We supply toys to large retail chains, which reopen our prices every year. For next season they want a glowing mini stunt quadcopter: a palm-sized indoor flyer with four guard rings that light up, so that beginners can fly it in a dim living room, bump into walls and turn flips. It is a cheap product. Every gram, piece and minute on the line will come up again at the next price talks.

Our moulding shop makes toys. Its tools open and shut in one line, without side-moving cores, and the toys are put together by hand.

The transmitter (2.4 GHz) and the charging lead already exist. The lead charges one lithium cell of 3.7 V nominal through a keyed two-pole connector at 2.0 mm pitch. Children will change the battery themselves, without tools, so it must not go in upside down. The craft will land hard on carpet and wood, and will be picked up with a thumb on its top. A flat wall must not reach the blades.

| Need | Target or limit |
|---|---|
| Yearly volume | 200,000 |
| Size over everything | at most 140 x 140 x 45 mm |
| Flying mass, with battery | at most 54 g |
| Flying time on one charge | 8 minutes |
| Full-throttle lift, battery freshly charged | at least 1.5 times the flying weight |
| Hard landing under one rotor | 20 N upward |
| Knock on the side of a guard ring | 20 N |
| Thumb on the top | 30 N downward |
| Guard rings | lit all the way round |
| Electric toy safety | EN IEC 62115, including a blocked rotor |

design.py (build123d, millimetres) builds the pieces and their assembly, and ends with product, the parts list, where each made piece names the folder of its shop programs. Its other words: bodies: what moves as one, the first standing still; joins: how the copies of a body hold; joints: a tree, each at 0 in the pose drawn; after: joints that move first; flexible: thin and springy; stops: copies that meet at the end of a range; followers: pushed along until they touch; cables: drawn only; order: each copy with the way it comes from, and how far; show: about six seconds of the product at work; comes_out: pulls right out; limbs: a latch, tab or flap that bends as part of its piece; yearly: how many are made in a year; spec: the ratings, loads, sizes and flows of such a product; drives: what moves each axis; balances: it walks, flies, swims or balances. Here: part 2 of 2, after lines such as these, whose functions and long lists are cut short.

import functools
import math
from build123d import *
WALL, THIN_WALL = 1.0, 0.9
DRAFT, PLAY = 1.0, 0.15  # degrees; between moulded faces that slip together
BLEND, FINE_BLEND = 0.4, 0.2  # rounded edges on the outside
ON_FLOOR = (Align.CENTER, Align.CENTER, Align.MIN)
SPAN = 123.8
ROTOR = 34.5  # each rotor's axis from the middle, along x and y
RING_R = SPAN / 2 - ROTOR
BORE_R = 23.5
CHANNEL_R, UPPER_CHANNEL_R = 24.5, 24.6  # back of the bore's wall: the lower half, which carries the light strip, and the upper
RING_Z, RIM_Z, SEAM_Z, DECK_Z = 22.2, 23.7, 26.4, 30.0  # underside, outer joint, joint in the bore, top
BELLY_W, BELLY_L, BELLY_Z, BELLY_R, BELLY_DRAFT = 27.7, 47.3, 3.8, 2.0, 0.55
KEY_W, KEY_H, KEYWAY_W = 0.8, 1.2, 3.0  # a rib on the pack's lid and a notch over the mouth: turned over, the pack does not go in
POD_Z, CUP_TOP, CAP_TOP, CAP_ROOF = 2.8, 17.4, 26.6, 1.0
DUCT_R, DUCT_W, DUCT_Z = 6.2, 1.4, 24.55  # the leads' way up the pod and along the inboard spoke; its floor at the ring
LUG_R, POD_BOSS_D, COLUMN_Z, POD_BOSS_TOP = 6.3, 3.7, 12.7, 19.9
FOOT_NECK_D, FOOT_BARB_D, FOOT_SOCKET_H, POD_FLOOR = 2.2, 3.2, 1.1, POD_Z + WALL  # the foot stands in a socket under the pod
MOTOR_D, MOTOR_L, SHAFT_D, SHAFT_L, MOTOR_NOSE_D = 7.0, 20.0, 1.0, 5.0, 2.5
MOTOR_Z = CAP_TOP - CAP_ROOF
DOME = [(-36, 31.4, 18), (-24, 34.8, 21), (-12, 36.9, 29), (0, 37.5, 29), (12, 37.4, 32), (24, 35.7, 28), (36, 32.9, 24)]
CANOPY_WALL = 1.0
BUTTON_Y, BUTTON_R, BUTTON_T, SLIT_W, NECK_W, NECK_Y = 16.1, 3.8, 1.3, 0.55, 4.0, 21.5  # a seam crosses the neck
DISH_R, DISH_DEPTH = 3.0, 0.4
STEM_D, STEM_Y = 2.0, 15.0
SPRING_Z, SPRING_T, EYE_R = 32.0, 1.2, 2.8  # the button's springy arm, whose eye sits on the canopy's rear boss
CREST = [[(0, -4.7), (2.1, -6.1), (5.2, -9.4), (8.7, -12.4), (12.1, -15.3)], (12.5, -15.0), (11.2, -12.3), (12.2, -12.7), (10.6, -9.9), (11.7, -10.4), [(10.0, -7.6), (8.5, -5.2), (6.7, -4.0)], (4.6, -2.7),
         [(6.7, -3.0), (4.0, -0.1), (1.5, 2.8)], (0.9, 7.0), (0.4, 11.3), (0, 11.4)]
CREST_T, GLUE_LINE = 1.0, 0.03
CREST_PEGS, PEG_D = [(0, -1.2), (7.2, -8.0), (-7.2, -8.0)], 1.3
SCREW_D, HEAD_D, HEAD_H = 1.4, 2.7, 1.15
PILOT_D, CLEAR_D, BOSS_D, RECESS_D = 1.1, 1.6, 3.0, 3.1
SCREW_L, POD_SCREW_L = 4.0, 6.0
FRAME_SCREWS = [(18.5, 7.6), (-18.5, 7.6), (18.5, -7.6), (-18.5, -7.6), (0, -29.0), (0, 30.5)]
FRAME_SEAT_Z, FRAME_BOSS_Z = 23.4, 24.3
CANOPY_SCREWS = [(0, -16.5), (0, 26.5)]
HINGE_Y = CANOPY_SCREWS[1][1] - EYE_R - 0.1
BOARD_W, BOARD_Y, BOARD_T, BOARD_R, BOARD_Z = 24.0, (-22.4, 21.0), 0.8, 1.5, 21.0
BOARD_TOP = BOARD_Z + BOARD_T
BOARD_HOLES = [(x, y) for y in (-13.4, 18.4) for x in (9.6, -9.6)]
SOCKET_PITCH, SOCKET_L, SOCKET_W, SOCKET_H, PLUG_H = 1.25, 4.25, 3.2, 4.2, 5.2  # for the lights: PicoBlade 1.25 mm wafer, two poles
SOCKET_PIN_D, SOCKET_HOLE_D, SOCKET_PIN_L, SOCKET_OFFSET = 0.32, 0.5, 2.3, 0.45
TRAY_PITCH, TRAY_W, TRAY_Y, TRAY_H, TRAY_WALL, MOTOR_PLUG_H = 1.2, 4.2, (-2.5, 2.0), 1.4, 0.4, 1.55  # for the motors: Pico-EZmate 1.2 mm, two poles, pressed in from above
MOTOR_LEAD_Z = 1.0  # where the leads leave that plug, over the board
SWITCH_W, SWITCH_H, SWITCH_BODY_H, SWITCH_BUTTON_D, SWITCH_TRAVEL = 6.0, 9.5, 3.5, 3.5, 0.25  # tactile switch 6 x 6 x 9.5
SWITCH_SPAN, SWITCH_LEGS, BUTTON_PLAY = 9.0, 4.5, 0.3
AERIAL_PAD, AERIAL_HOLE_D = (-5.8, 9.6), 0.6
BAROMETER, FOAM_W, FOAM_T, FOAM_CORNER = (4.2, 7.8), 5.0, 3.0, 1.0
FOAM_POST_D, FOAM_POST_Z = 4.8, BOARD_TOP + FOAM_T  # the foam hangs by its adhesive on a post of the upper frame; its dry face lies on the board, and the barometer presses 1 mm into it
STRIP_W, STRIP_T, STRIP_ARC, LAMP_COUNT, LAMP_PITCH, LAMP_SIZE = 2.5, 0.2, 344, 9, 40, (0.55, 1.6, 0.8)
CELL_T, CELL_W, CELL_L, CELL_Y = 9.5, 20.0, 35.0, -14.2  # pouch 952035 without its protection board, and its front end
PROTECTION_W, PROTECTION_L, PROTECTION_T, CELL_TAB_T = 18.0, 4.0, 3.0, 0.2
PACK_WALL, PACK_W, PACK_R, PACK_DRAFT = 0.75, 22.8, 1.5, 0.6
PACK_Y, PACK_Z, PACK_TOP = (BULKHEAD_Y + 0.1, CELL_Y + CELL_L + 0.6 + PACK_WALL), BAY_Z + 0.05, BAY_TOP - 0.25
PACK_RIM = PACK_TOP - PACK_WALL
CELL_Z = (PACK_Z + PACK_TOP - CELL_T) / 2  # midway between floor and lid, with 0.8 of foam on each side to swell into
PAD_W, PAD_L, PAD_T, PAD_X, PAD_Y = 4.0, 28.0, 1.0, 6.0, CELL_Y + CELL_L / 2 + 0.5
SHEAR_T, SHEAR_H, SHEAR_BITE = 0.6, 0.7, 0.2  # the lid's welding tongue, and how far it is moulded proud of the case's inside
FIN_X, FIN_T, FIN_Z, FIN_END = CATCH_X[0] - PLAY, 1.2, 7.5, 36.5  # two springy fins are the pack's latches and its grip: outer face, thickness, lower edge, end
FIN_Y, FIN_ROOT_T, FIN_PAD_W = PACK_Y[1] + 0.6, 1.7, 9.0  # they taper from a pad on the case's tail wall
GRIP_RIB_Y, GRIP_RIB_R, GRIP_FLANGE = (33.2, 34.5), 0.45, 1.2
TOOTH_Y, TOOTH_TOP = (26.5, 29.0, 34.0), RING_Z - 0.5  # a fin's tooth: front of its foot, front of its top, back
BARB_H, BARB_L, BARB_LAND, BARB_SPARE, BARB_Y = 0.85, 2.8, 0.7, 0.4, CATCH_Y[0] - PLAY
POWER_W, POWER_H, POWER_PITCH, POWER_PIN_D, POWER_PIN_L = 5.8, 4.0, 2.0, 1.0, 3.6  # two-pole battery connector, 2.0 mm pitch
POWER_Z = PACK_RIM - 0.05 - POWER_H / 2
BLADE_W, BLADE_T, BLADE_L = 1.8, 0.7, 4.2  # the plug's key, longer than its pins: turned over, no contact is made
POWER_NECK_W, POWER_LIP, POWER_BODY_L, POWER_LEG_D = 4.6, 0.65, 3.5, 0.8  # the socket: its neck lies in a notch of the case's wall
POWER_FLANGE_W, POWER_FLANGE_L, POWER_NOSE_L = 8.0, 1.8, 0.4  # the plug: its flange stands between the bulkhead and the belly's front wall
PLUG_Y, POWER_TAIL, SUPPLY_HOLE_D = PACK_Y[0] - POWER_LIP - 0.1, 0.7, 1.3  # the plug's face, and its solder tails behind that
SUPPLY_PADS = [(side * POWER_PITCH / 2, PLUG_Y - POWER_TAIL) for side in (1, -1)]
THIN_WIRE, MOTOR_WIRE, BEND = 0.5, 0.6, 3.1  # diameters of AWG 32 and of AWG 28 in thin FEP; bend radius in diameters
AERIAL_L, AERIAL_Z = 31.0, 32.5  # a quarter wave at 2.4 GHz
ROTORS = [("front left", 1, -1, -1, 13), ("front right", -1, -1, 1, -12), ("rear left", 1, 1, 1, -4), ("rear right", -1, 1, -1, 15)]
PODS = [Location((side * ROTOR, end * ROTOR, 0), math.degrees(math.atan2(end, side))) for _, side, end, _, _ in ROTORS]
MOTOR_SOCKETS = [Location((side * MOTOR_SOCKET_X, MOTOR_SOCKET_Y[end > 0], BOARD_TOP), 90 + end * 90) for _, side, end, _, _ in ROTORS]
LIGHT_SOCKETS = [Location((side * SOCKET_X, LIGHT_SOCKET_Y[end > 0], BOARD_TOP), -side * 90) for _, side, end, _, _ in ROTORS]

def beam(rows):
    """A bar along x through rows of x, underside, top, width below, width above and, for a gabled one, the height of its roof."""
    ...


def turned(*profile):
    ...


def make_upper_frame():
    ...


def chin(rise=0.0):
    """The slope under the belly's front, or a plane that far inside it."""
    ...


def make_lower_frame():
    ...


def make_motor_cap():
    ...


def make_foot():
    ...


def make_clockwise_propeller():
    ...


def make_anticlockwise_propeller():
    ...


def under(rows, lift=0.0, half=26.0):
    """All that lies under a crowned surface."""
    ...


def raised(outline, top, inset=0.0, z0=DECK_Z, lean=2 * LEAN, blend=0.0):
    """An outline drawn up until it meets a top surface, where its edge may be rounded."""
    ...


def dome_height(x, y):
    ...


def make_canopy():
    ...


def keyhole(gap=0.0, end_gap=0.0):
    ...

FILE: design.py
def make_button():
    slope = math.degrees(math.atan2(dome_height(0, BUTTON_Y + DISH_R) - dome_height(0, BUTTON_Y - DISH_R), 2 * DISH_R))
    ball = (DISH_R**2 + DISH_DEPTH**2) / (2 * DISH_DEPTH)
    with BuildPart() as button:
        with BuildSketch(Plane.XY.offset(DECK_Z + 4)):
            add(keyhole())
        extrude(amount=5)
        add(under(DOME, -BUTTON_T), mode=Mode.SUBTRACT)

        # Stem, web, springy arm and eye
        with Locations((0, STEM_Y, BOARD_TOP + SWITCH_H + BUTTON_PLAY)):
            Cone(STEM_D / 2 - 0.1, STEM_D / 2, 7, align=ON_FLOOR)
        with Locations((0, NECK_Y - SPRING_T / 2 - 0.15, SPRING_Z)):
            Box(NECK_W - 0.4, SPRING_T, 5, align=ON_FLOOR)
        with BuildSketch(Plane.XY.offset(SPRING_Z)):
            with Locations(CANOPY_SCREWS[1]):
                Rectangle(NECK_W - 0.4, CANOPY_SCREWS[1][1] - NECK_Y + 0.5, align=(Align.CENTER, Align.MAX))
                Circle(EYE_R)
                Circle(BOSS_D / 2 + 0.09, mode=Mode.SUBTRACT)
        extrude(amount=SPRING_T)

        add(under(DOME), mode=Mode.INTERSECT)
        with Locations(Location((0, BUTTON_Y, dome_height(0, BUTTON_Y) - DISH_DEPTH - 0.1), (slope, 0, 0)) * Pos(0, 0, ball) * Rot(0, 90, 0)):
            Sphere(ball, rotation=(0, 0, 180), mode=Mode.SUBTRACT)
    return button.part


def make_crest():
    with BuildPart() as crest:
        add(raised(CREST, under(DOME, GLUE_LINE + CREST_T), z0=DECK_Z + 1, lean=0, blend=FINE_BLEND))
        add(under(DOME, GLUE_LINE), mode=Mode.SUBTRACT)
        for x, y in CREST_PEGS:
            with Locations((x, y, dome_height(x, y) - CANOPY_WALL - 0.3)):
                add(turned((0, 0), (PEG_D / 2 - 0.2, 0), (PEG_D / 2, 0.3), (PEG_D / 2, CANOPY_WALL + 0.8), (0, CANOPY_WALL + 0.8)))
    return crest.part


# ---------------------------------------------------------------- battery pack


def pack_outline(inset=0.0):
    with BuildSketch() as outline:
        with Locations((0, sum(PACK_Y) / 2)):
            RectangleRounded(PACK_W - 2 * inset, PACK_Y[1] - PACK_Y[0] - 2 * inset, max(PACK_R - inset, 0.3))
    return outline.sketch


def pack_body(inset=0.0):
    with BuildPart() as box:
        with BuildSketch(Plane.XY.offset(PACK_RIM)):
            add(pack_outline(inset))
        extrude(amount=PACK_Z + inset - PACK_RIM, taper=PACK_DRAFT)
        split(bisect_by=chin(THIN_WALL + PLAY + inset), keep=Keep.TOP)
    return box.part


def latch_fin():
    """The left one of the two fins behind the closed case. Pinched together they free the pack, and then stop on each other."""
    inner = FIN_X - FIN_T
    with BuildPart() as fin:
        with BuildSketch(Plane.XY.offset(PACK_RIM)):
            Polygon((FIN_X - FIN_ROOT_T, PACK_Y[1]), (FIN_X, PACK_Y[1]), (FIN_X, FIN_END), (inner, FIN_END), (inner, TOOTH_Y[2]), align=None)
            with Locations((inner, FIN_END)):
                Rectangle(FIN_T + GRIP_FLANGE, WALL, align=(Align.MIN, Align.MAX))
        extrude(amount=FIN_Z - PACK_RIM, taper=DRAFT / 2)
        with Locations(*[(FIN_X - 0.15, y, FIN_Z) for y in GRIP_RIB_Y]):
            Cone(GRIP_RIB_R, GRIP_RIB_R + 0.1, PACK_RIM - FIN_Z, align=ON_FLOOR)
        with BuildPart():  # the tooth, whose ramped barb snaps in front of the frame's catch
            with BuildSketch(Plane.XY.offset(PACK_RIM)):
                Polygon((inner, TOOTH_Y[0]), (FIN_X, TOOTH_Y[0]), (FIN_X, BARB_Y - BARB_L), (FIN_X + BARB_H, BARB_Y - BARB_LAND), (FIN_X + BARB_H, BARB_Y), (FIN_X, BARB_Y), (FIN_X, TOOTH_Y[2]), (inner, TOOTH_Y[2]), align=None)
            extrude(amount=TOOTH_TOP - PACK_RIM, taper=DRAFT / 2)
            split(bisect_by=Plane((0, TOOTH_Y[0], PACK_RIM), x_dir=(1, 0, 0), z_dir=(0, PACK_RIM - TOOTH_TOP, TOOTH_Y[1] - TOOTH_Y[0])), keep=Keep.BOTTOM)
    return fin.part


def socket_notch(grow=0.0):
    return beam([(y, POWER_Z - POWER_H / 2 - 0.05 - grow, PACK_TOP, POWER_NECK_W + 0.1 + 2 * grow, POWER_NECK_W + 0.3 + 2 * grow) for y in (PACK_Y[0] - 1 - grow, PACK_Y[0] + PACK_WALL + 0.2)])


def make_battery_case():
    fin = latch_fin()
    with BuildPart() as case:
        add(pack_body())
        with BuildSketch(Plane.XY.offset(PACK_RIM)):
            with Locations((0, FIN_Y)):
                Rectangle(FIN_PAD_W, FIN_Y - PACK_Y[1] + PACK_WALL / 2, align=(Align.CENTER, Align.MAX))
        extrude(amount=FIN_Z - 1 - PACK_RIM, taper=PACK_DRAFT)
        add([fin, fin.mirror(Plane.YZ)])
        add(pack_body(PACK_WALL), mode=Mode.SUBTRACT)
        add(socket_notch(), rotation=(0, 0, 90), mode=Mode.SUBTRACT)
    return case.part


def make_battery_lid():
    with BuildPart() as lid:
        with BuildSketch(Plane.XY.offset(PACK_RIM)):
            add(pack_outline())
        extrude(amount=PACK_WALL)
        split(bisect_by=Plane((0, PACK_Y[0], PACK_RIM + 0.35), x_dir=(1, 0, 0)).rotated((20, 0, 0)), keep=Keep.BOTTOM)  # leads the nose into the bay
        with BuildSketch(Plane.YZ):  # the key
            Polygon((PACK_Y[0] + 1.5, PACK_TOP), (PACK_Y[1] - 1, PACK_TOP), (PACK_Y[1] - 2, PACK_TOP + KEY_H), (PACK_Y[0] + 3.5, PACK_TOP + KEY_H), align=None)
        extrude(amount=KEY_W / 2, both=True)
        with BuildSketch(Plane.XY.offset(PACK_RIM)):  # the tongue of the shear joint, open at the socket
            add(pack_outline(PACK_WALL - SHEAR_BITE))
            add(pack_outline(PACK_WALL + SHEAR_T), mode=Mode.SUBTRACT)
            with Locations((0, PACK_Y[0])):
                Rectangle(POWER_W + 0.6, 2 * POWER_BODY_L, mode=Mode.SUBTRACT)
        extrude(amount=-SHEAR_H)
    return lid.part


def make_cell_pad():
    with BuildPart() as pad:
        with BuildSketch():
            RectangleRounded(PAD_W, PAD_L, FOAM_CORNER)
        extrude(amount=PAD_T)
    return pad.part


def make_cell():
    with BuildPart() as cell:
        Box(CELL_W, CELL_L, CELL_T, align=(Align.CENTER, Align.MIN, Align.MIN))
        fillet(cell.edges().filter_by(Axis.Y), 1.5)
        chamfer([*cell.faces().sort_by(Axis.Y)[0].edges(), *cell.faces().sort_by(Axis.Y)[-1].edges()], 0.4)
    return cell.part


def socket_legs(y, z):
    """The battery socket's two solder legs, which stand in the protection board."""
    with BuildPart() as legs:
        with Locations((0, y + PACK_WALL + POWER_BODY_L - POWER_LEG_D, z)), GridLocations(POWER_PITCH, 0, 2, 1):
            Cylinder(POWER_LEG_D / 2, PROTECTION_T / 2, align=(Align.CENTER, Align.CENTER, Align.MAX))
    return legs.part


def make_cell_protection():
    """It lies flat on the pouch's sealed end and carries the battery socket; its origin is the cell's."""
    top = POWER_Z - POWER_H / 2 - CELL_Z
    with BuildPart() as board:
        with Locations((0, 0, top)):
            Box(PROTECTION_W, PROTECTION_L, PROTECTION_T, align=(Align.CENTER, Align.MAX, Align.MAX))
        fillet(board.edges().filter_by(Axis.X).group_by(Axis.Y)[0], 0.6)
        add(socket_legs(PACK_Y[0] - CELL_Y, top), mode=Mode.SUBTRACT)
    return board.part


def make_battery_socket():
    """Its mouth faces -y; y = 0 is the outside of the case's wall."""
    with BuildPart() as socket:
        with BuildSketch(Plane.XY.offset(-POWER_H / 2)):
            for width, y0, y1 in ((POWER_W, -POWER_LIP - 0.05, -0.05), (POWER_NECK_W, -0.05, PACK_WALL + 0.1), (POWER_W, PACK_WALL + 0.1, PACK_WALL + POWER_BODY_L)):
                with Locations((0, y0)):
                    Rectangle(width, y1 - y0, align=(Align.CENTER, Align.MIN))
        extrude(amount=POWER_H)
        add(socket_legs(0, -POWER_H / 2))
        with Locations(Plane.XZ.offset(POWER_LIP + 0.05)), GridLocations(POWER_PITCH, 0, 2, 1):
            CounterSinkHole(POWER_PIN_D / 2, POWER_PIN_D / 2 + 0.35, POWER_PIN_L + 0.4)
        with Locations((0, -POWER_LIP - 0.05, POWER_H / 2)):  # the keyway
            Box(BLADE_W + 0.5, BLADE_L + 0.2, BLADE_T + 0.35, align=(Align.CENTER, Align.MIN, Align.MAX), mode=Mode.SUBTRACT)
    return socket.part


def make_battery_plug():
    """A right-angle header that hangs under the flight board. Its pins point to +y; y = 0 is its face."""
    height = BOARD_Z - POWER_Z + POWER_H / 2
    with BuildPart() as plug:
        with Locations((0, -POWER_NOSE_L, -POWER_H / 2)):
            Box(POWER_FLANGE_W, POWER_FLANGE_L, height, align=(Align.CENTER, Align.MAX, Align.MIN))
        chamfer(plug.edges().filter_by(Axis.X).group_by(Axis.Z)[0], 0.4)
        with Locations((0, 0, -POWER_H / 2)):
            Box(POWER_W, POWER_FLANGE_L, height, align=(Align.CENTER, Align.MAX, Align.MIN))
        with BuildSketch(Plane.XZ):
            with GridLocations(POWER_PITCH, 0, 2, 1):
                Circle(POWER_PIN_D / 2)
        extrude(amount=-POWER_PIN_L)
        chamfer(plug.edges().group_by(Axis.Y)[-1], 0.3)
        with Locations((0, 0, POWER_H / 2 - 0.15)):
            Box(BLADE_W, BLADE_L, BLADE_T, align=(Align.CENTER, Align.MIN, Align.MAX))
        chamfer(plug.edges().group_by(Axis.Y)[-1], 0.25)
        with Locations((0, -POWER_TAIL, BOARD_Z - POWER_Z)), GridLocations(POWER_PITCH, 0, 2, 1):
            Cylinder(POWER_PIN_D / 2, BOARD_T + 0.8, align=ON_FLOOR)
    return plug.part


# ---------------------------------------------------------------- flight board and what plugs into it


def socket_pins(place):
    return [(place * Pos(side * SOCKET_PITCH / 2, 0)).position for side in (-1, 1)]


def make_flight_board():
    with BuildPart() as board:
        with BuildSketch():
            with Locations((0, sum(BOARD_Y) / 2)):
                RectangleRounded(BOARD_W, BOARD_Y[1] - BOARD_Y[0], BOARD_R)
            pins = [(pin.X, pin.Y) for place in LIGHT_SOCKETS for pin in socket_pins(place)]
            for spots, d in ((BOARD_HOLES, CLEAR_D), (pins, SOCKET_HOLE_D), (SUPPLY_PADS, SUPPLY_HOLE_D), ([AERIAL_PAD], AERIAL_HOLE_D)):
                with Locations(*spots):
                    Circle(d / 2, mode=Mode.SUBTRACT)
        extrude(amount=BOARD_T)
    return board.part


def plug_section():
    """The plug's keyed section."""
    with BuildSketch() as section:
        with Locations((0, SOCKET_OFFSET - 0.15)):
            Rectangle(SOCKET_L - 1.1, SOCKET_W - 1.3)
        with Locations((0, SOCKET_OFFSET + 0.9)):
            Rectangle(1.0, 0.5)
    return section.sketch


def make_socket():
    with BuildPart() as socket:
        with Locations((0, SOCKET_OFFSET, 0)):
            Box(SOCKET_L, SOCKET_W, SOCKET_H, align=ON_FLOOR)
        with BuildSketch(Plane.XY.offset(1)):
            add(plug_section())
        extrude(amount=SOCKET_H, mode=Mode.SUBTRACT)
        with Locations((0, 0, -SOCKET_PIN_L)), GridLocations(SOCKET_PITCH, 0, 2, 1):
            Cylinder(SOCKET_PIN_D / 2, SOCKET_PIN_L + SOCKET_H - 1, align=ON_FLOOR)
    return socket.part


def make_plug():
    with BuildPart() as plug:
        with BuildSketch(Plane.XY.offset(1)):
            add(plug_section())
        extrude(amount=SOCKET_H - 1)
        with Locations((0, SOCKET_OFFSET - 0.15, SOCKET_H)):
            Box(SOCKET_L, SOCKET_W - 1.0, PLUG_H - SOCKET_H, align=ON_FLOOR)
        with Locations((0, 0, 1)), GridLocations(SOCKET_PITCH, 0, 2, 1):
            Cylinder(SOCKET_PIN_D / 2, SOCKET_H - 1.8, align=ON_FLOOR, mode=Mode.SUBTRACT)
    return plug.part


def tray_section():
    """The motor plug's keyed outline; its leads leave toward -y."""
    with BuildSketch() as section:
        with Locations((0, TRAY_Y[0] + TRAY_WALL)):
            Rectangle(TRAY_W - 2 * TRAY_WALL, TRAY_Y[1] - TRAY_Y[0] - 2 * TRAY_WALL, align=(Align.CENTER, Align.MIN))
        chamfer(section.vertices().group_by(Axis.Y)[0], 0.6)
    return section.sketch


def make_motor_socket():
    with BuildPart() as socket:
        with Locations((0, TRAY_Y[0], 0)):
            Box(TRAY_W, TRAY_Y[1] - TRAY_Y[0], TRAY_H, align=(Align.CENTER, Align.MIN, Align.MIN))
        with BuildSketch(Plane.XY.offset(TRAY_WALL)):
            add(tray_section())
        extrude(amount=TRAY_H, mode=Mode.SUBTRACT)
        with Locations((0, TRAY_Y[0], MOTOR_LEAD_Z - MOTOR_WIRE / 2 - 0.05)):
            Box(TRAY_PITCH + MOTOR_WIRE + 0.2, 3 * TRAY_WALL, TRAY_H, align=ON_FLOOR, mode=Mode.SUBTRACT)
        with Locations((0, TRAY_Y[1], 0)), GridLocations(TRAY_PITCH, 0, 2, 1):
            Box(0.3, 0.4, 0.15, align=ON_FLOOR)  # solder tails
    return socket.part


def make_motor_plug():
    with BuildPart() as plug:
        with BuildSketch(Plane.XY.offset(TRAY_WALL)):
            add(tray_section())
            with GridLocations(TRAY_W - 2 * TRAY_WALL - 0.52, 0, 2, 1):
                Circle(0.3)  # two ribs of the friction lock, 0.04 proud
        extrude(amount=MOTOR_PLUG_H - TRAY_WALL)
    return plug.part


def make_switch_body():
    side = SWITCH_W / 2
    leg = [(side - 0.3, 1), (side - 0.3, 1.3), (side + 0.7, 1.3), (side + 0.7, 0.3), (SWITCH_SPAN / 2, 0.3), (SWITCH_SPAN / 2, 0), (side + 0.4, 0), (side + 0.4, 1)]
    with BuildPart() as body:
        Box(SWITCH_W, SWITCH_W, SWITCH_BODY_H - 0.4, align=ON_FLOOR)
        with Locations((0, 0, SWITCH_BODY_H - 0.2)):
            Box(SWITCH_W - 0.3, SWITCH_W - 0.3, 0.4)  # the steel cover
        with Locations((0, 0, SWITCH_BODY_H + 0.1)), GridLocations(0.76 * SWITCH_W, 0.76 * SWITCH_W, 2, 2):
            Cylinder(0.07 * SWITCH_W, 0.2)  # the pegs that rivet it on
        with Locations((0, 0, SWITCH_BODY_H)):
            Cylinder(SWITCH_BUTTON_D / 2 + 0.1, 2.6, mode=Mode.SUBTRACT)
        with BuildSketch(Plane.XZ.offset(SWITCH_LEGS / 2), Plane.XZ.offset(-SWITCH_LEGS / 2)):
            Polygon(*reversed(leg), align=None)
            mirror(about=Plane.YZ)
        extrude(amount=0.35, both=True)
    return body.part


def make_switch_button():
    with BuildPart() as button:
        with Locations((0, 0, SWITCH_BODY_H - 0.8)):
            Cylinder(SWITCH_BUTTON_D / 2, SWITCH_H - SWITCH_BODY_H + 0.8, align=ON_FLOOR)
        chamfer(button.faces().sort_by(Axis.Z)[-1].edges(), 0.15)
    return button.part


def make_barometer_foam():
    with BuildPart() as foam:
        with BuildSketch():
            RectangleRounded(FOAM_W, FOAM_W, FOAM_CORNER)
        extrude(amount=FOAM_T)
    return foam.part


def make_light_strip():
    """Laid round the back of a ring's bore, its lamps facing out and its gap at the inboard spoke."""
    inner = CHANNEL_R + 0.03
    with BuildPart() as strip:
        with BuildSketch(Plane.XZ.rotated((0, 0, -STRIP_ARC / 2))):
            with Locations((inner, 0)):
                Rectangle(STRIP_T, STRIP_W, align=(Align.MIN, Align.MIN))
        revolve(axis=Axis.Z, revolution_arc=STRIP_ARC)
        with Locations((0, 0, STRIP_W / 2)), PolarLocations(inner + STRIP_T + LAMP_SIZE[0] / 2 - 0.03, LAMP_COUNT, -LAMP_PITCH * (LAMP_COUNT - 1) / 2, LAMP_PITCH * LAMP_COUNT):
            Box(*LAMP_SIZE)
    return strip.part


def make_motor_can():
    with BuildPart() as can:
        with Locations((0, 0, -MOTOR_L)):
            Cylinder(MOTOR_D / 2, MOTOR_L, align=ON_FLOOR)
        fillet(can.edges().group_by(Axis.Z)[-1], 0.4)
        Cylinder(MOTOR_NOSE_D / 2, 0.5, align=ON_FLOOR)
        with Locations((0, 0, -MOTOR_L)):
            Cylinder(MOTOR_D / 2 - 0.5, 0.4, align=ON_FLOOR, mode=Mode.SUBTRACT)  # the brush cap lies inside the rim
        with Locations((0, 0, 0.5)):
            Hole(SHAFT_D / 2 + 0.03, MOTOR_L - 1.5)
    return can.part


def make_motor_shaft():
    with BuildPart() as shaft:
        with Locations((0, 0, 3 - MOTOR_L)):
            Cylinder(SHAFT_D / 2, SHAFT_L + MOTOR_L - 3, align=ON_FLOOR)
        chamfer(shaft.edges().group_by(Axis.Z)[-1], 0.1)
    return shaft.part


def screw(length):
    """Pan-head tapping screw with a cross recess."""
    with BuildPart() as body:
        add(turned((0, -length), (0.15, -length), (SCREW_D / 2, 1.1 - length), (SCREW_D / 2, 0), (HEAD_D / 2, 0), (HEAD_D / 2, HEAD_H - 0.5), (HEAD_D / 2 - 0.4, HEAD_H), (0, HEAD_H)))
        with Locations((0, 0, HEAD_H)), PolarLocations(0, 2, 0, 180):
            Box(1.4, 0.35, 1.4, mode=Mode.SUBTRACT)
    return body.part


def make_screw():
    return screw(SCREW_L)


def make_pod_screw():
    return screw(POD_SCREW_L)


# ---------------------------------------------------------------- wiring


def wire(body, d, colour, corners):
    """A wire through corners, each rounded to its bend radius."""
    corners = [Vector(c) for c in corners]
    ways = [(b - a).normalized() for a, b in zip(corners, corners[1:])]
    marks = [(corners[0], ways[0])]
    for corner, before, after in zip(corners[1:], ways, ways[1:]):
        lead = BEND * d * math.tan(math.radians(before.get_angle(after)) / 2)
        marks += [(corner - before * lead, before), (corner + after * lead, after)]
    marks.append((corners[-1], ways[-1]))
    kept = [mark for mark, following in zip(marks, marks[1:]) if (mark[0] - following[0]).length > 0.3] + marks[-1:]
    return {"d": d, "finish": f"{colour} plastic", "through": [[body, [round(v, 2) for v in at], [round(v, 3) for v in way]] for at, way in kept]}


def down_to_plug(start, pin):
    """From start over the board's edge and down into a plug."""
    top = Vector(pin.X, pin.Y, BOARD_TOP + PLUG_H + BEND * THIN_WIRE + 0.05)
    return [start, Vector((start.X - top.X) * 0.45, (start.Y - top.Y) * 0.45, 0) + top, top, (pin.X, pin.Y, BOARD_TOP + PLUG_H)]


def motor_leads(pod, socket, colours):
    """Out of the brush cap, up the duct, along the inboard spoke and between the root ribs into the plug. A rear plug faces the tail, and its leads loop over it."""
    rear, bend = socket.position.Y > 0, BEND * MOTOR_WIRE
    rise, low, high = DUCT_R - WALL - MOTOR_WIRE / 2 - 0.05, POD_FLOOR + MOTOR_WIRE / 2 + 0.02, DUCT_Z + MOTOR_WIRE / 2 + 0.08
    way = [(rise - 2 * bend, MOTOR_Z - MOTOR_L + 0.4), (rise - 2 * bend, low), (rise, low), (rise, CUP_TOP - 1.8), (BORE_R - 0.6, high), (CHANNEL_R + (1.5 if rear else 6.5), high)]
    entry = [(TRAY_Y[0] - bend, MOTOR_LEAD_Z + 2 * bend), (TRAY_Y[0] - bend, MOTOR_LEAD_Z)] if rear else [(TRAY_Y[0] - 1.2, MOTOR_LEAD_Z)]
    entry.append((TRAY_Y[0] + TRAY_WALL, MOTOR_LEAD_Z))
    pair = sorted(([(pod * Pos(-r, side * (MOTOR_WIRE / 2 + 0.01), z)).position for r, z in way] for side in (1, -1)), key=lambda lead: lead[-1].X)
    poles = sorted((([(socket * Pos(side * TRAY_PITCH / 2, y, z)).position for y, z in entry], colour) for side, colour in zip((-1, 1), colours)), key=lambda pole: pole[0][0].X, reverse=rear)
    leads = []
    for lead, (end, colour) in zip(pair, poles):
        turn = [(end[0].X, lead[-1].Y - abs(lead[-1].X - end[0].X), end[0].Z)] if rear else []
        leads.append(wire("frame", MOTOR_WIRE, colour, lead + turn + end))
    return leads


def light_leads(pod, socket, side, end):
    """From the strip's end on the side of the waist, round the screw boss."""
    pad = pod * Rot(0, 0, -side * end * (STRIP_ARC / 2 - 2))
    leads = []
    for pin, colour, z in zip(socket_pins(socket), ("red", "black"), (RIM_Z + 1.0, RIM_Z + 1.8)):
        start = [(pad * Pos(r, 0, z)).position for r in (CHANNEL_R + STRIP_T + 0.03, RING_R - 0.3)]
        leads.append(wire("frame", THIN_WIRE, colour, start + down_to_plug(Vector(side * (FRAME_SCREWS[0][0] - 3.5), end * (FRAME_SCREWS[0][1] + 2.4), z), pin)))
    return leads


def cell_tabs():
    """The pouch's two tabs, folded down and welded on the protection board."""
    top = POWER_Z - POWER_H / 2
    return [wire("battery", CELL_TAB_T, "grey", [(x, CELL_Y, top + 1.2), (x, CELL_Y - PROTECTION_L / 2, top + 1.2), (x, CELL_Y - PROTECTION_L / 2, top)]) for x in (PAD_X, -PAD_X)]


def aerial():
    x, y = AERIAL_PAD
    return wire("frame", THIN_WIRE, "grey", [(x, y, BOARD_TOP), (x, y, AERIAL_Z), (x, y - AERIAL_L + AERIAL_Z - BOARD_TOP, AERIAL_Z)])


if __name__ == "__main__":
    cap, foot, can, shaft, strip = make_motor_cap(), make_foot(), make_motor_can(), make_motor_shaft(), make_light_strip()
    clockwise, anticlockwise = make_clockwise_propeller(), make_anticlockwise_propeller()
    motor_socket, motor_plug = make_motor_socket(), make_motor_plug()
    socket, plug, pad, short_screw, pod_screw = make_socket(), make_plug(), make_cell_pad(), make_screw(), make_pod_screw()
    spun = [(Location((side * ROTOR, end * ROTOR, 0), angle), hand) for _, side, end, hand, angle in ROTORS]
    cell_place, switch_place, upward = Location((0, CELL_Y, CELL_Z)), Location((0, STEM_Y, BOARD_TOP)), Rot(180, 0, 0)

    assembly = Compound(children=[
        Location() * make_lower_frame(),  # Lower frame-1
        Location() * make_upper_frame(),  # Upper frame-1
        Location() * make_canopy(),  # Canopy-1
        Location() * make_crest(),  # Crest-1
        Location() * make_button(),  # Button-1
        *[pod * cap for pod in PODS],  # Motor cap
        *[pod * foot for pod in PODS],  # Foot
        *[place * Pos(0, 0, MOTOR_Z) * can for place, hand in spun if hand < 0],  # Clockwise motor
        *[place * Pos(0, 0, MOTOR_Z) * can for place, hand in spun if hand > 0],  # Anticlockwise motor
        *[place * Pos(0, 0, MOTOR_Z) * shaft for place, hand in spun if hand < 0],  # Clockwise motor shaft
        *[place * Pos(0, 0, MOTOR_Z) * shaft for place, hand in spun if hand > 0],  # Anticlockwise motor shaft
        *[place * clockwise for place, hand in spun if hand < 0],  # Clockwise propeller
        *[place * anticlockwise for place, hand in spun if hand > 0],  # Anticlockwise propeller
        *[pod * Pos(0, 0, RIM_Z + 0.05) * strip for pod in PODS],  # Light strip
        Location((0, 0, BOARD_Z)) * make_flight_board(),  # Flight board-1
        *[place * socket for place in LIGHT_SOCKETS],  # Socket
        *[place * plug for place in LIGHT_SOCKETS],  # Plug
        *[place * motor_socket for place in MOTOR_SOCKETS],  # Motor socket
        *[place * motor_plug for place in MOTOR_SOCKETS],  # Motor plug
        switch_place * make_switch_body(),  # Power switch-1
        switch_place * make_switch_button(),  # Power switch button-1
        Location((*BAROMETER, FOAM_POST_Z - FOAM_T)) * make_barometer_foam(),  # Barometer foam-1
        Location((0, PLUG_Y, POWER_Z)) * make_battery_plug(),  # Battery plug-1
        Location() * make_battery_case(),  # Battery case-1
        Location() * make_battery_lid(),  # Battery lid-1
        *[Location((side * PAD_X, PAD_Y, z)) * pad for z in (CELL_Z - PAD_T, CELL_Z + CELL_T) for side in (1, -1)],  # Cell pad
        cell_place * make_cell(),  # Cell-1
        cell_place * make_cell_protection(),  # Cell protection-1
        Location((0, PACK_Y[0], POWER_Z)) * make_battery_socket(),  # Battery socket-1
        *[pod * Pos(LUG_R, 0, COLUMN_Z) * upward * pod_screw for pod in PODS],  # Pod screw
        *[Location((x, y, BOARD_TOP)) * short_screw for x, y in BOARD_HOLES],  # Screw
        *[Location((x, y, DECK_Z - WALL)) * upward * short_screw for x, y in CANOPY_SCREWS],  # Screw
        *[Location((x, y, FRAME_SEAT_Z)) * upward * short_screw for x, y in FRAME_SCREWS],  # Screw
    ])


def copies(name, first, last):
    return [f"{name}-{n}" for n in range(first, last + 1)]


def moulded(folder, material, finish):
    return {"folder": folder, "material": material, "finish": finish}


def tapping(length):
    return {"bought": f"TAPPING {SCREW_D}x{length:g}"}


UP, DOWN = [0, 0, 1], [0, 0, -1]
WHITE, BLUE, BLACK = "white plastic", "#2b8ad8 plastic", "#2a2a2c plastic"
HANDS = {-1: "Clockwise", 1: "Anticlockwise"}
UNITS = [(name, side, end, hand, *(f"{HANDS[hand]} {piece}-{1 + (end > 0)}" for piece in ("motor", "motor shaft", "propeller"))) for name, side, end, hand, _ in ROTORS]
MOTOR = "coreless brushed motor 7 x 20, shaft 1, 3.7 V, 2.7 A, 0.52 ohm, 62000 rpm without load, {}, with AWG 28 leads"
CELL = "lithium polymer pouch cell 952035, 3.7 V, 500 mAh, 25C, with a 12 A protection board that carries its thermistor"
SWITCH = "tactile switch 6 x 6 x 9.5, surface mount, 1.6 N"
MOTOR_RPM, HOVER_AMPS, FULL_AMPS, FREE_AMPS, TORQUE_PER_AMP = 62000, 1.7, 2.7, 0.12, 0.00056  # without load; full throttle on a full cell; N m an ampere
MOTOR_RATED, MOTOR_PEAK = (round((amps - FREE_AMPS) * TORQUE_PER_AMP, 5) for amps in (HOVER_AMPS, FULL_AMPS))
VOLTS, STRIP_AMPS, LIMIT_AMPS = 3.7, 0.04, 2.8  # the controller holds each motor under this limit
BUTTON_SWING = math.degrees((BUTTON_PLAY + SWITCH_TRAVEL) / (HINGE_Y - STEM_Y + STEM_D / 4))
LATCH_SWING = math.degrees((BARB_H - PLAY + BARB_SPARE) / (BARB_Y - BARB_LAND - FIN_Y))
LATCHES = {"left battery latch": 1, "right battery latch": -1}
PACK_TRAVEL = BELLY_L / 2 - PLUG_Y + 2

product = {
    "name": "Glowing mini stunt quadcopter",
    "yearly": 200000,
    "pieces": {
        "Lower frame": moulded("lower_frame", "ABS", WHITE),
        "Upper frame": moulded("upper_frame", "ABS", WHITE),
        "Canopy": moulded("canopy", "ABS", BLUE),
        "Button": moulded("button", "ABS", BLUE),
        "Crest": moulded("crest", "ABS", WHITE),
        "Motor cap": moulded("motor_cap", "ABS", WHITE),
        "Foot": moulded("foot", "silicone", "black rubber"),
        "Clockwise propeller": moulded("clockwise_propeller", "PA6", BLACK),
        "Anticlockwise propeller": moulded("anticlockwise_propeller", "PA6", BLACK),
        "Battery case": moulded("battery_case", "PP", WHITE),
        "Battery lid": moulded("battery_lid", "PP", WHITE),
        "Cell pad": {"folder": "cell_pad", "material": "foam", "finish": "black foam"},
        "Barometer foam": {"folder": "barometer_foam", "material": "foam", "finish": "black foam"},
        "Flight board": {"folder": "flight_board", "material": "FR4", "finish": "green"},
        **{f"{word} motor": {"bought": MOTOR.format(word.lower()), "material": "steel", "finish": "blackened steel", "grams": 3.1} for word in HANDS.values()},
        **{f"{word} motor shaft": {"bought": MOTOR.format(word.lower()), "material": "stainless steel", "finish": "steel", "grams": 0.15} for word in HANDS.values()},
        "Light strip": {"bought": "flexible LED strip 2.5 mm, dry-backed with an adhesive patch at each end, 9 lamps with resistors, 3.7 V 0.15 W", "material": "polyimide", "finish": "#9fd8ff plastic", "grams": 0.2, "flexible": True},
        "Socket": {"bought": "wire-to-board socket, 2 poles, 1.25 mm pitch, upright, 1 A", "material": "PA6", "finish": "#efe8d5 plastic", "grams": 0.06},
        "Plug": {"bought": "keyed crimp plug, 2 poles, 1.25 mm pitch, 1 A", "material": "PA6", "finish": "#efe8d5 plastic", "grams": 0.04},
        "Motor socket": {"bought": "wire-to-board socket, 2 poles, 1.2 mm pitch, flat, surface mount, 3 A", "material": "PA6", "finish": "black plastic", "grams": 0.03},
        "Motor plug": {"bought": "keyed crimp plug, 2 poles, 1.2 mm pitch, flat, 3 A on AWG 28", "material": "PA6", "finish": "black plastic", "grams": 0.02},
        "Power switch": {"bought": SWITCH, "material": "PA6", "finish": "black plastic", "grams": 0.25},
        "Power switch button": {"bought": SWITCH, "material": "acetal (POM)", "finish": "grey plastic", "grams": 0.1},
        "Battery plug": {"bought": "keyed battery connector plug, 2 poles, 2.0 mm pitch, right-angle, board mount, 9 A, 15 A for 10 s", "material": "PA6", "finish": "#efe8d5 plastic", "grams": 0.25},
        "Battery socket": {"bought": "keyed battery connector socket, 2 poles, 2.0 mm pitch, right-angle, board mount, 9 A, 15 A for 10 s", "material": "PA6", "finish": "#efe8d5 plastic", "grams": 0.2},
        "Cell": {"bought": CELL, "material": "cell in aluminium foil", "finish": "aluminium", "grams": 12.3},
        "Cell protection": {"bought": CELL, "material": "polyimide tape over a board", "finish": "yellow", "grams": 0.5},
        "Screw": tapping(SCREW_L),
        "Pod screw": tapping(POD_SCREW_L),
    },
    "bodies": {
        "frame": ["Lower frame-1"],
        **{f"{name} rotor": [shaft, prop] for name, _, _, _, _, shaft, prop in UNITS},
        "battery": ["Battery case-1", "Battery lid-1", *copies("Cell pad", 1, 4), "Cell-1", "Cell protection-1", "Battery socket-1"],
        "switch button": ["Power switch button-1"],
    },
    "joins": [
        *[[prop, shaft, "press"] for *_, shaft, prop in UNITS],
        *[[motor, seat, "press"] for (*_, motor, _, _), cap in zip(UNITS, copies("Motor cap", 1, 4)) for seat in ("Lower frame-1", cap)],
        *[[foot, "Lower frame-1", "snap"] for foot in copies("Foot", 1, 4)],
        ["Upper frame-1", "Lower frame-1", "snap"],  # four hooks in each ring, besides the six screws in the body
        *[[strip, "Lower frame-1", "glue"] for strip in copies("Light strip", 1, 4)],  # it drops dry behind the hooks; only its ends, which lie open beside the root ribs, are stuck
        *[[socket, "Flight board-1", "solder"] for socket in [*copies("Socket", 1, 4), *copies("Motor socket", 1, 4), "Power switch-1", "Battery plug-1"]],
        *[[f"{plug}-{n}", f"{socket}-{n}", "press"] for plug, socket in (("Plug", "Socket"), ("Motor plug", "Motor socket")) for n in range(1, 5)],  # held by their contacts' springs and pulled by hand
        ["Barometer foam-1", "Upper frame-1", "glue"],  # adhesive side up, so that only open cells lie on the barometer's port; drawn unsqueezed
        ["Battery socket-1", "Cell protection-1", "solder"],
        ["Crest-1", "Canopy-1", "glue"],
        ["Button-1", "Canopy-1", "glue"],
        *[[pad, "Cell-1", "glue"] for pad in copies("Cell pad", 1, 4)],
        ["Battery lid-1", "Battery case-1", "weld"],  # ultrasonic, on a shear joint
    ],
    "joints": [
        *[{"name": f"{name} rotor", "type": "hinge", "on": "frame", "moves": f"{name} rotor", "at": [side * ROTOR, end * ROTOR, MOTOR_Z], "axis": [0, 0, hand]} for name, side, end, hand, *_ in UNITS],
        {"name": "battery", "type": "slide", "on": "frame", "moves": "battery", "at": [0, 0, POWER_Z], "axis": [0, 1, 0], "range": [0, PACK_TRAVEL], "comes_out": True, "after": dict.fromkeys(LATCHES, LATCH_SWING)},
        {"name": "switch", "type": "slide", "on": "frame", "moves": "switch button", "at": [0, STEM_Y, BOARD_TOP + SWITCH_H], "axis": DOWN, "range": [0, SWITCH_TRAVEL]},
    ],
    "limbs": [
        {"name": "power button", "of": "Button-1", "box": [[-BUTTON_R - 1, BUTTON_Y - BUTTON_R - 1, DECK_Z], [BUTTON_R + 1, HINGE_Y, DECK_Z + 9]],
         "at": [0, HINGE_Y, SPRING_Z + SPRING_T / 2], "axis": [1, 0, 0], "range": [0, BUTTON_SWING]},
        *[{"name": name, "of": "Battery case-1", "box": [[min(side * 0.5, side * 6), FIN_Y + 0.05, FIN_Z - 0.1], [max(side * 0.5, side * 6), FIN_END + 0.1, TOOTH_TOP + 0.1]],
           "at": [side * (FIN_X - FIN_ROOT_T / 2), FIN_Y, (FIN_Z + PACK_RIM) / 2], "axis": [0, 0, side], "range": [0, LATCH_SWING]} for name, side in LATCHES.items()],
    ],
    "followers": [{"joint": "switch", "between": ["Power switch button-1", "power button"], "toward": -1}],
    "stops": [{"joint": "battery", "at": 0, "between": ["Battery case-1", "Lower frame-1"]}],
    # A propeller takes 0.84 mN m and lifts 15 g at 26500 rpm in hover. With 0.05 ohm in the supply and 0.08 ohm in each motor's branch, full throttle gives
    # 34700 rpm, 1.44 mN m and 103 g in all on a full cell (1.6 times the weight), 86 g at 3.7 V (1.4) and 80 g at 3.5 V (1.3), where the craft lands itself.
    # The speed listed is the motor's without its propeller
    "drives": [{"joint": f"{name} rotor", "by": [motor, shaft], "rated": MOTOR_RATED, "peak": MOTOR_PEAK, "speed": MOTOR_RPM * 6, "brake": False} for name, _, _, _, motor, shaft, _ in UNITS],
    "balances": True,
    # Rails
    #   VBAT, 3.7 V from the cell (25C, 12.5 A) through its protection board, the battery socket and the plug J9: 5.3 A in hover, 11 A for the moment of a flip.
    #   +3V0, 3.0 V from the regulator U5, 40 mA: controller U1, inertial sensor U2, barometer U3, radio U4.
    # Loads and inputs
    #   Motors, 1.7 A each in hover and 2.7 A on full throttle: 5 A low-side transistors Q1 to Q4 with freewheel diodes, 3 A sockets J1 to J4, one pair of AWG 28 leads through each inboard spoke.
    #   Motor currents: shunts R14 to R17 on four analogue inputs of the controller. It takes the ground plane's drop off each reading, ramps each start, holds each motor under 2.8 A and brings the total down to 9 A within 10 s.
    #   Blocked rotor: 0.3 s at that limit on less than 80% duty cuts all four; a rotor that turns freely reaches the limit only near full throttle.
    #   So does 0.3 s at 1.5 times the current that a turning rotor takes at that duty, which finds one blocked at low throttle.
    #   Light strips, 40 mA each: transistor Q5, 1 A sockets J5 to J8, one pair of leads into each ring. Green and blue nose lamps on the board's front edge shine through the belly's front wall.
    #   Inertial sensor and barometer: the controller's I2C bus. Radio: its SPI bus, with the wire aerial under the canopy.
    #   Power button: switch SW1 on the controller's wake-up input. Stop: the transmitter's stop key, or this button, takes all four gates low; pull-downs keep them there.
    #   The rotors have neither brakes nor encoders. The button wakes the controller and does not break the supply; the protection board is the cell's fuse.
    "cables": [
        *[lead for pod, socket, (*_, hand, _) in zip(PODS, MOTOR_SOCKETS, ROTORS) for lead in motor_leads(pod, socket, ("red", "blue") if hand < 0 else ("white", "black"))],
        *[lead for pod, socket, (_, side, end, _, _) in zip(PODS, LIGHT_SOCKETS, ROTORS) for lead in light_leads(pod, socket, side, end)],
        *cell_tabs(),
        aerial(),
    ],
    "order": [
        {"put": ["Lower frame-1"]},
        {"put": copies("Foot", 1, 4), "from": DOWN, "travel": 6},
        *[{"put": [motor, shaft], "from": UP, "travel": 25} for *_, motor, shaft, _ in UNITS],
        {"put": copies("Motor cap", 1, 4), "from": UP, "travel": 18},
        {"put": copies("Pod screw", 1, 4), "from": DOWN, "travel": 20},
        {"put": copies("Light strip", 1, 4), "from": UP, "travel": 10},
        {"group": "board", "steps": [
            {"put": ["Flight board-1"]},
            {"put": ["Power switch-1", "Power switch button-1"], "from": UP, "travel": 5},
            {"put": copies("Motor socket", 1, 4), "from": UP, "travel": 8},
            {"put": copies("Socket", 1, 4), "from": UP, "travel": 8},
            {"put": ["Battery plug-1"], "from": DOWN, "travel": 8}]},
        {"put": ["@board"], "from": UP, "travel": 20},
        {"put": copies("Screw", 1, 4), "from": UP, "travel": 15},
        {"put": [*copies("Motor plug", 1, 4), *copies("Plug", 1, 4)], "from": UP, "travel": 10},
        {"group": "top", "steps": [
            {"put": ["Canopy-1"]},
            {"put": ["Crest-1"], "from": UP, "travel": 6},
            {"put": ["Button-1"], "from": DOWN, "travel": 10},
            {"put": ["Upper frame-1"], "from": DOWN, "travel": 10},
            {"put": copies("Screw", 5, 6), "from": DOWN, "travel": 12},
            {"put": ["Barometer foam-1"], "from": DOWN, "travel": 8}]},
        {"put": ["@top"], "from": UP, "travel": 20},
        {"put": copies("Screw", 7, 12), "from": DOWN, "travel": 30},
        {"put": [prop for *_, prop in UNITS], "from": UP, "travel": 14},
        {"group": "cell", "steps": [
            {"put": ["Cell-1", "Cell protection-1"]},
            {"put": ["Battery socket-1"], "from": UP, "travel": 8},
            {"put": copies("Cell pad", 1, 2), "from": DOWN, "travel": 5},
            {"put": copies("Cell pad", 3, 4), "from": UP, "travel": 5}]},
        {"group": "pack", "steps": [
            {"put": ["Battery case-1"]},
            {"put": ["@cell"], "from": UP, "travel": 18},
            {"put": ["Battery lid-1"], "from": UP, "travel": 8}]},
        {"put": ["@pack"], "from": [0, 1, 0], "travel": 85},
    ],
    "show": [
        {"move": {"power button": BUTTON_SWING}, "seconds": 0.4},
        {"move": {"power button": 0}, "light": True, "seconds": 0.4},
        {"move": {f"{name} rotor": 720 for name, *_ in UNITS}, "seconds": 1.5},
        {"move": {f"{name} rotor": 5040 for name, *_ in UNITS}, "seconds": 3.7, "steady": True},
    ],
    "spec": {
        "size": [SPAN, SPAN, 38.6], "grams": 54, "volts": VOLTS, "watts": 14, "run_hours": 0.13,
        "work": [{"drive": "power button", "by": "finger", "out": "switch", "travel": SWITCH_TRAVEL, "newtons": 1.6}],
        "loads": [  # a hard landing on one foot, a knock on a ring, a thumb on the canopy
            {"on": "Lower frame-1", "newtons": 20, "way": UP, "at": [ROTOR, -ROTOR, POD_Z]},
            {"on": "Upper frame-1", "newtons": 20, "way": [-1, 0, 0], "at": [SPAN / 2, -ROTOR, SEAM_Z]},
            {"on": "Canopy-1", "newtons": 30, "way": DOWN, "at": [0, -10.0, 37.3]},
        ],
    },
}
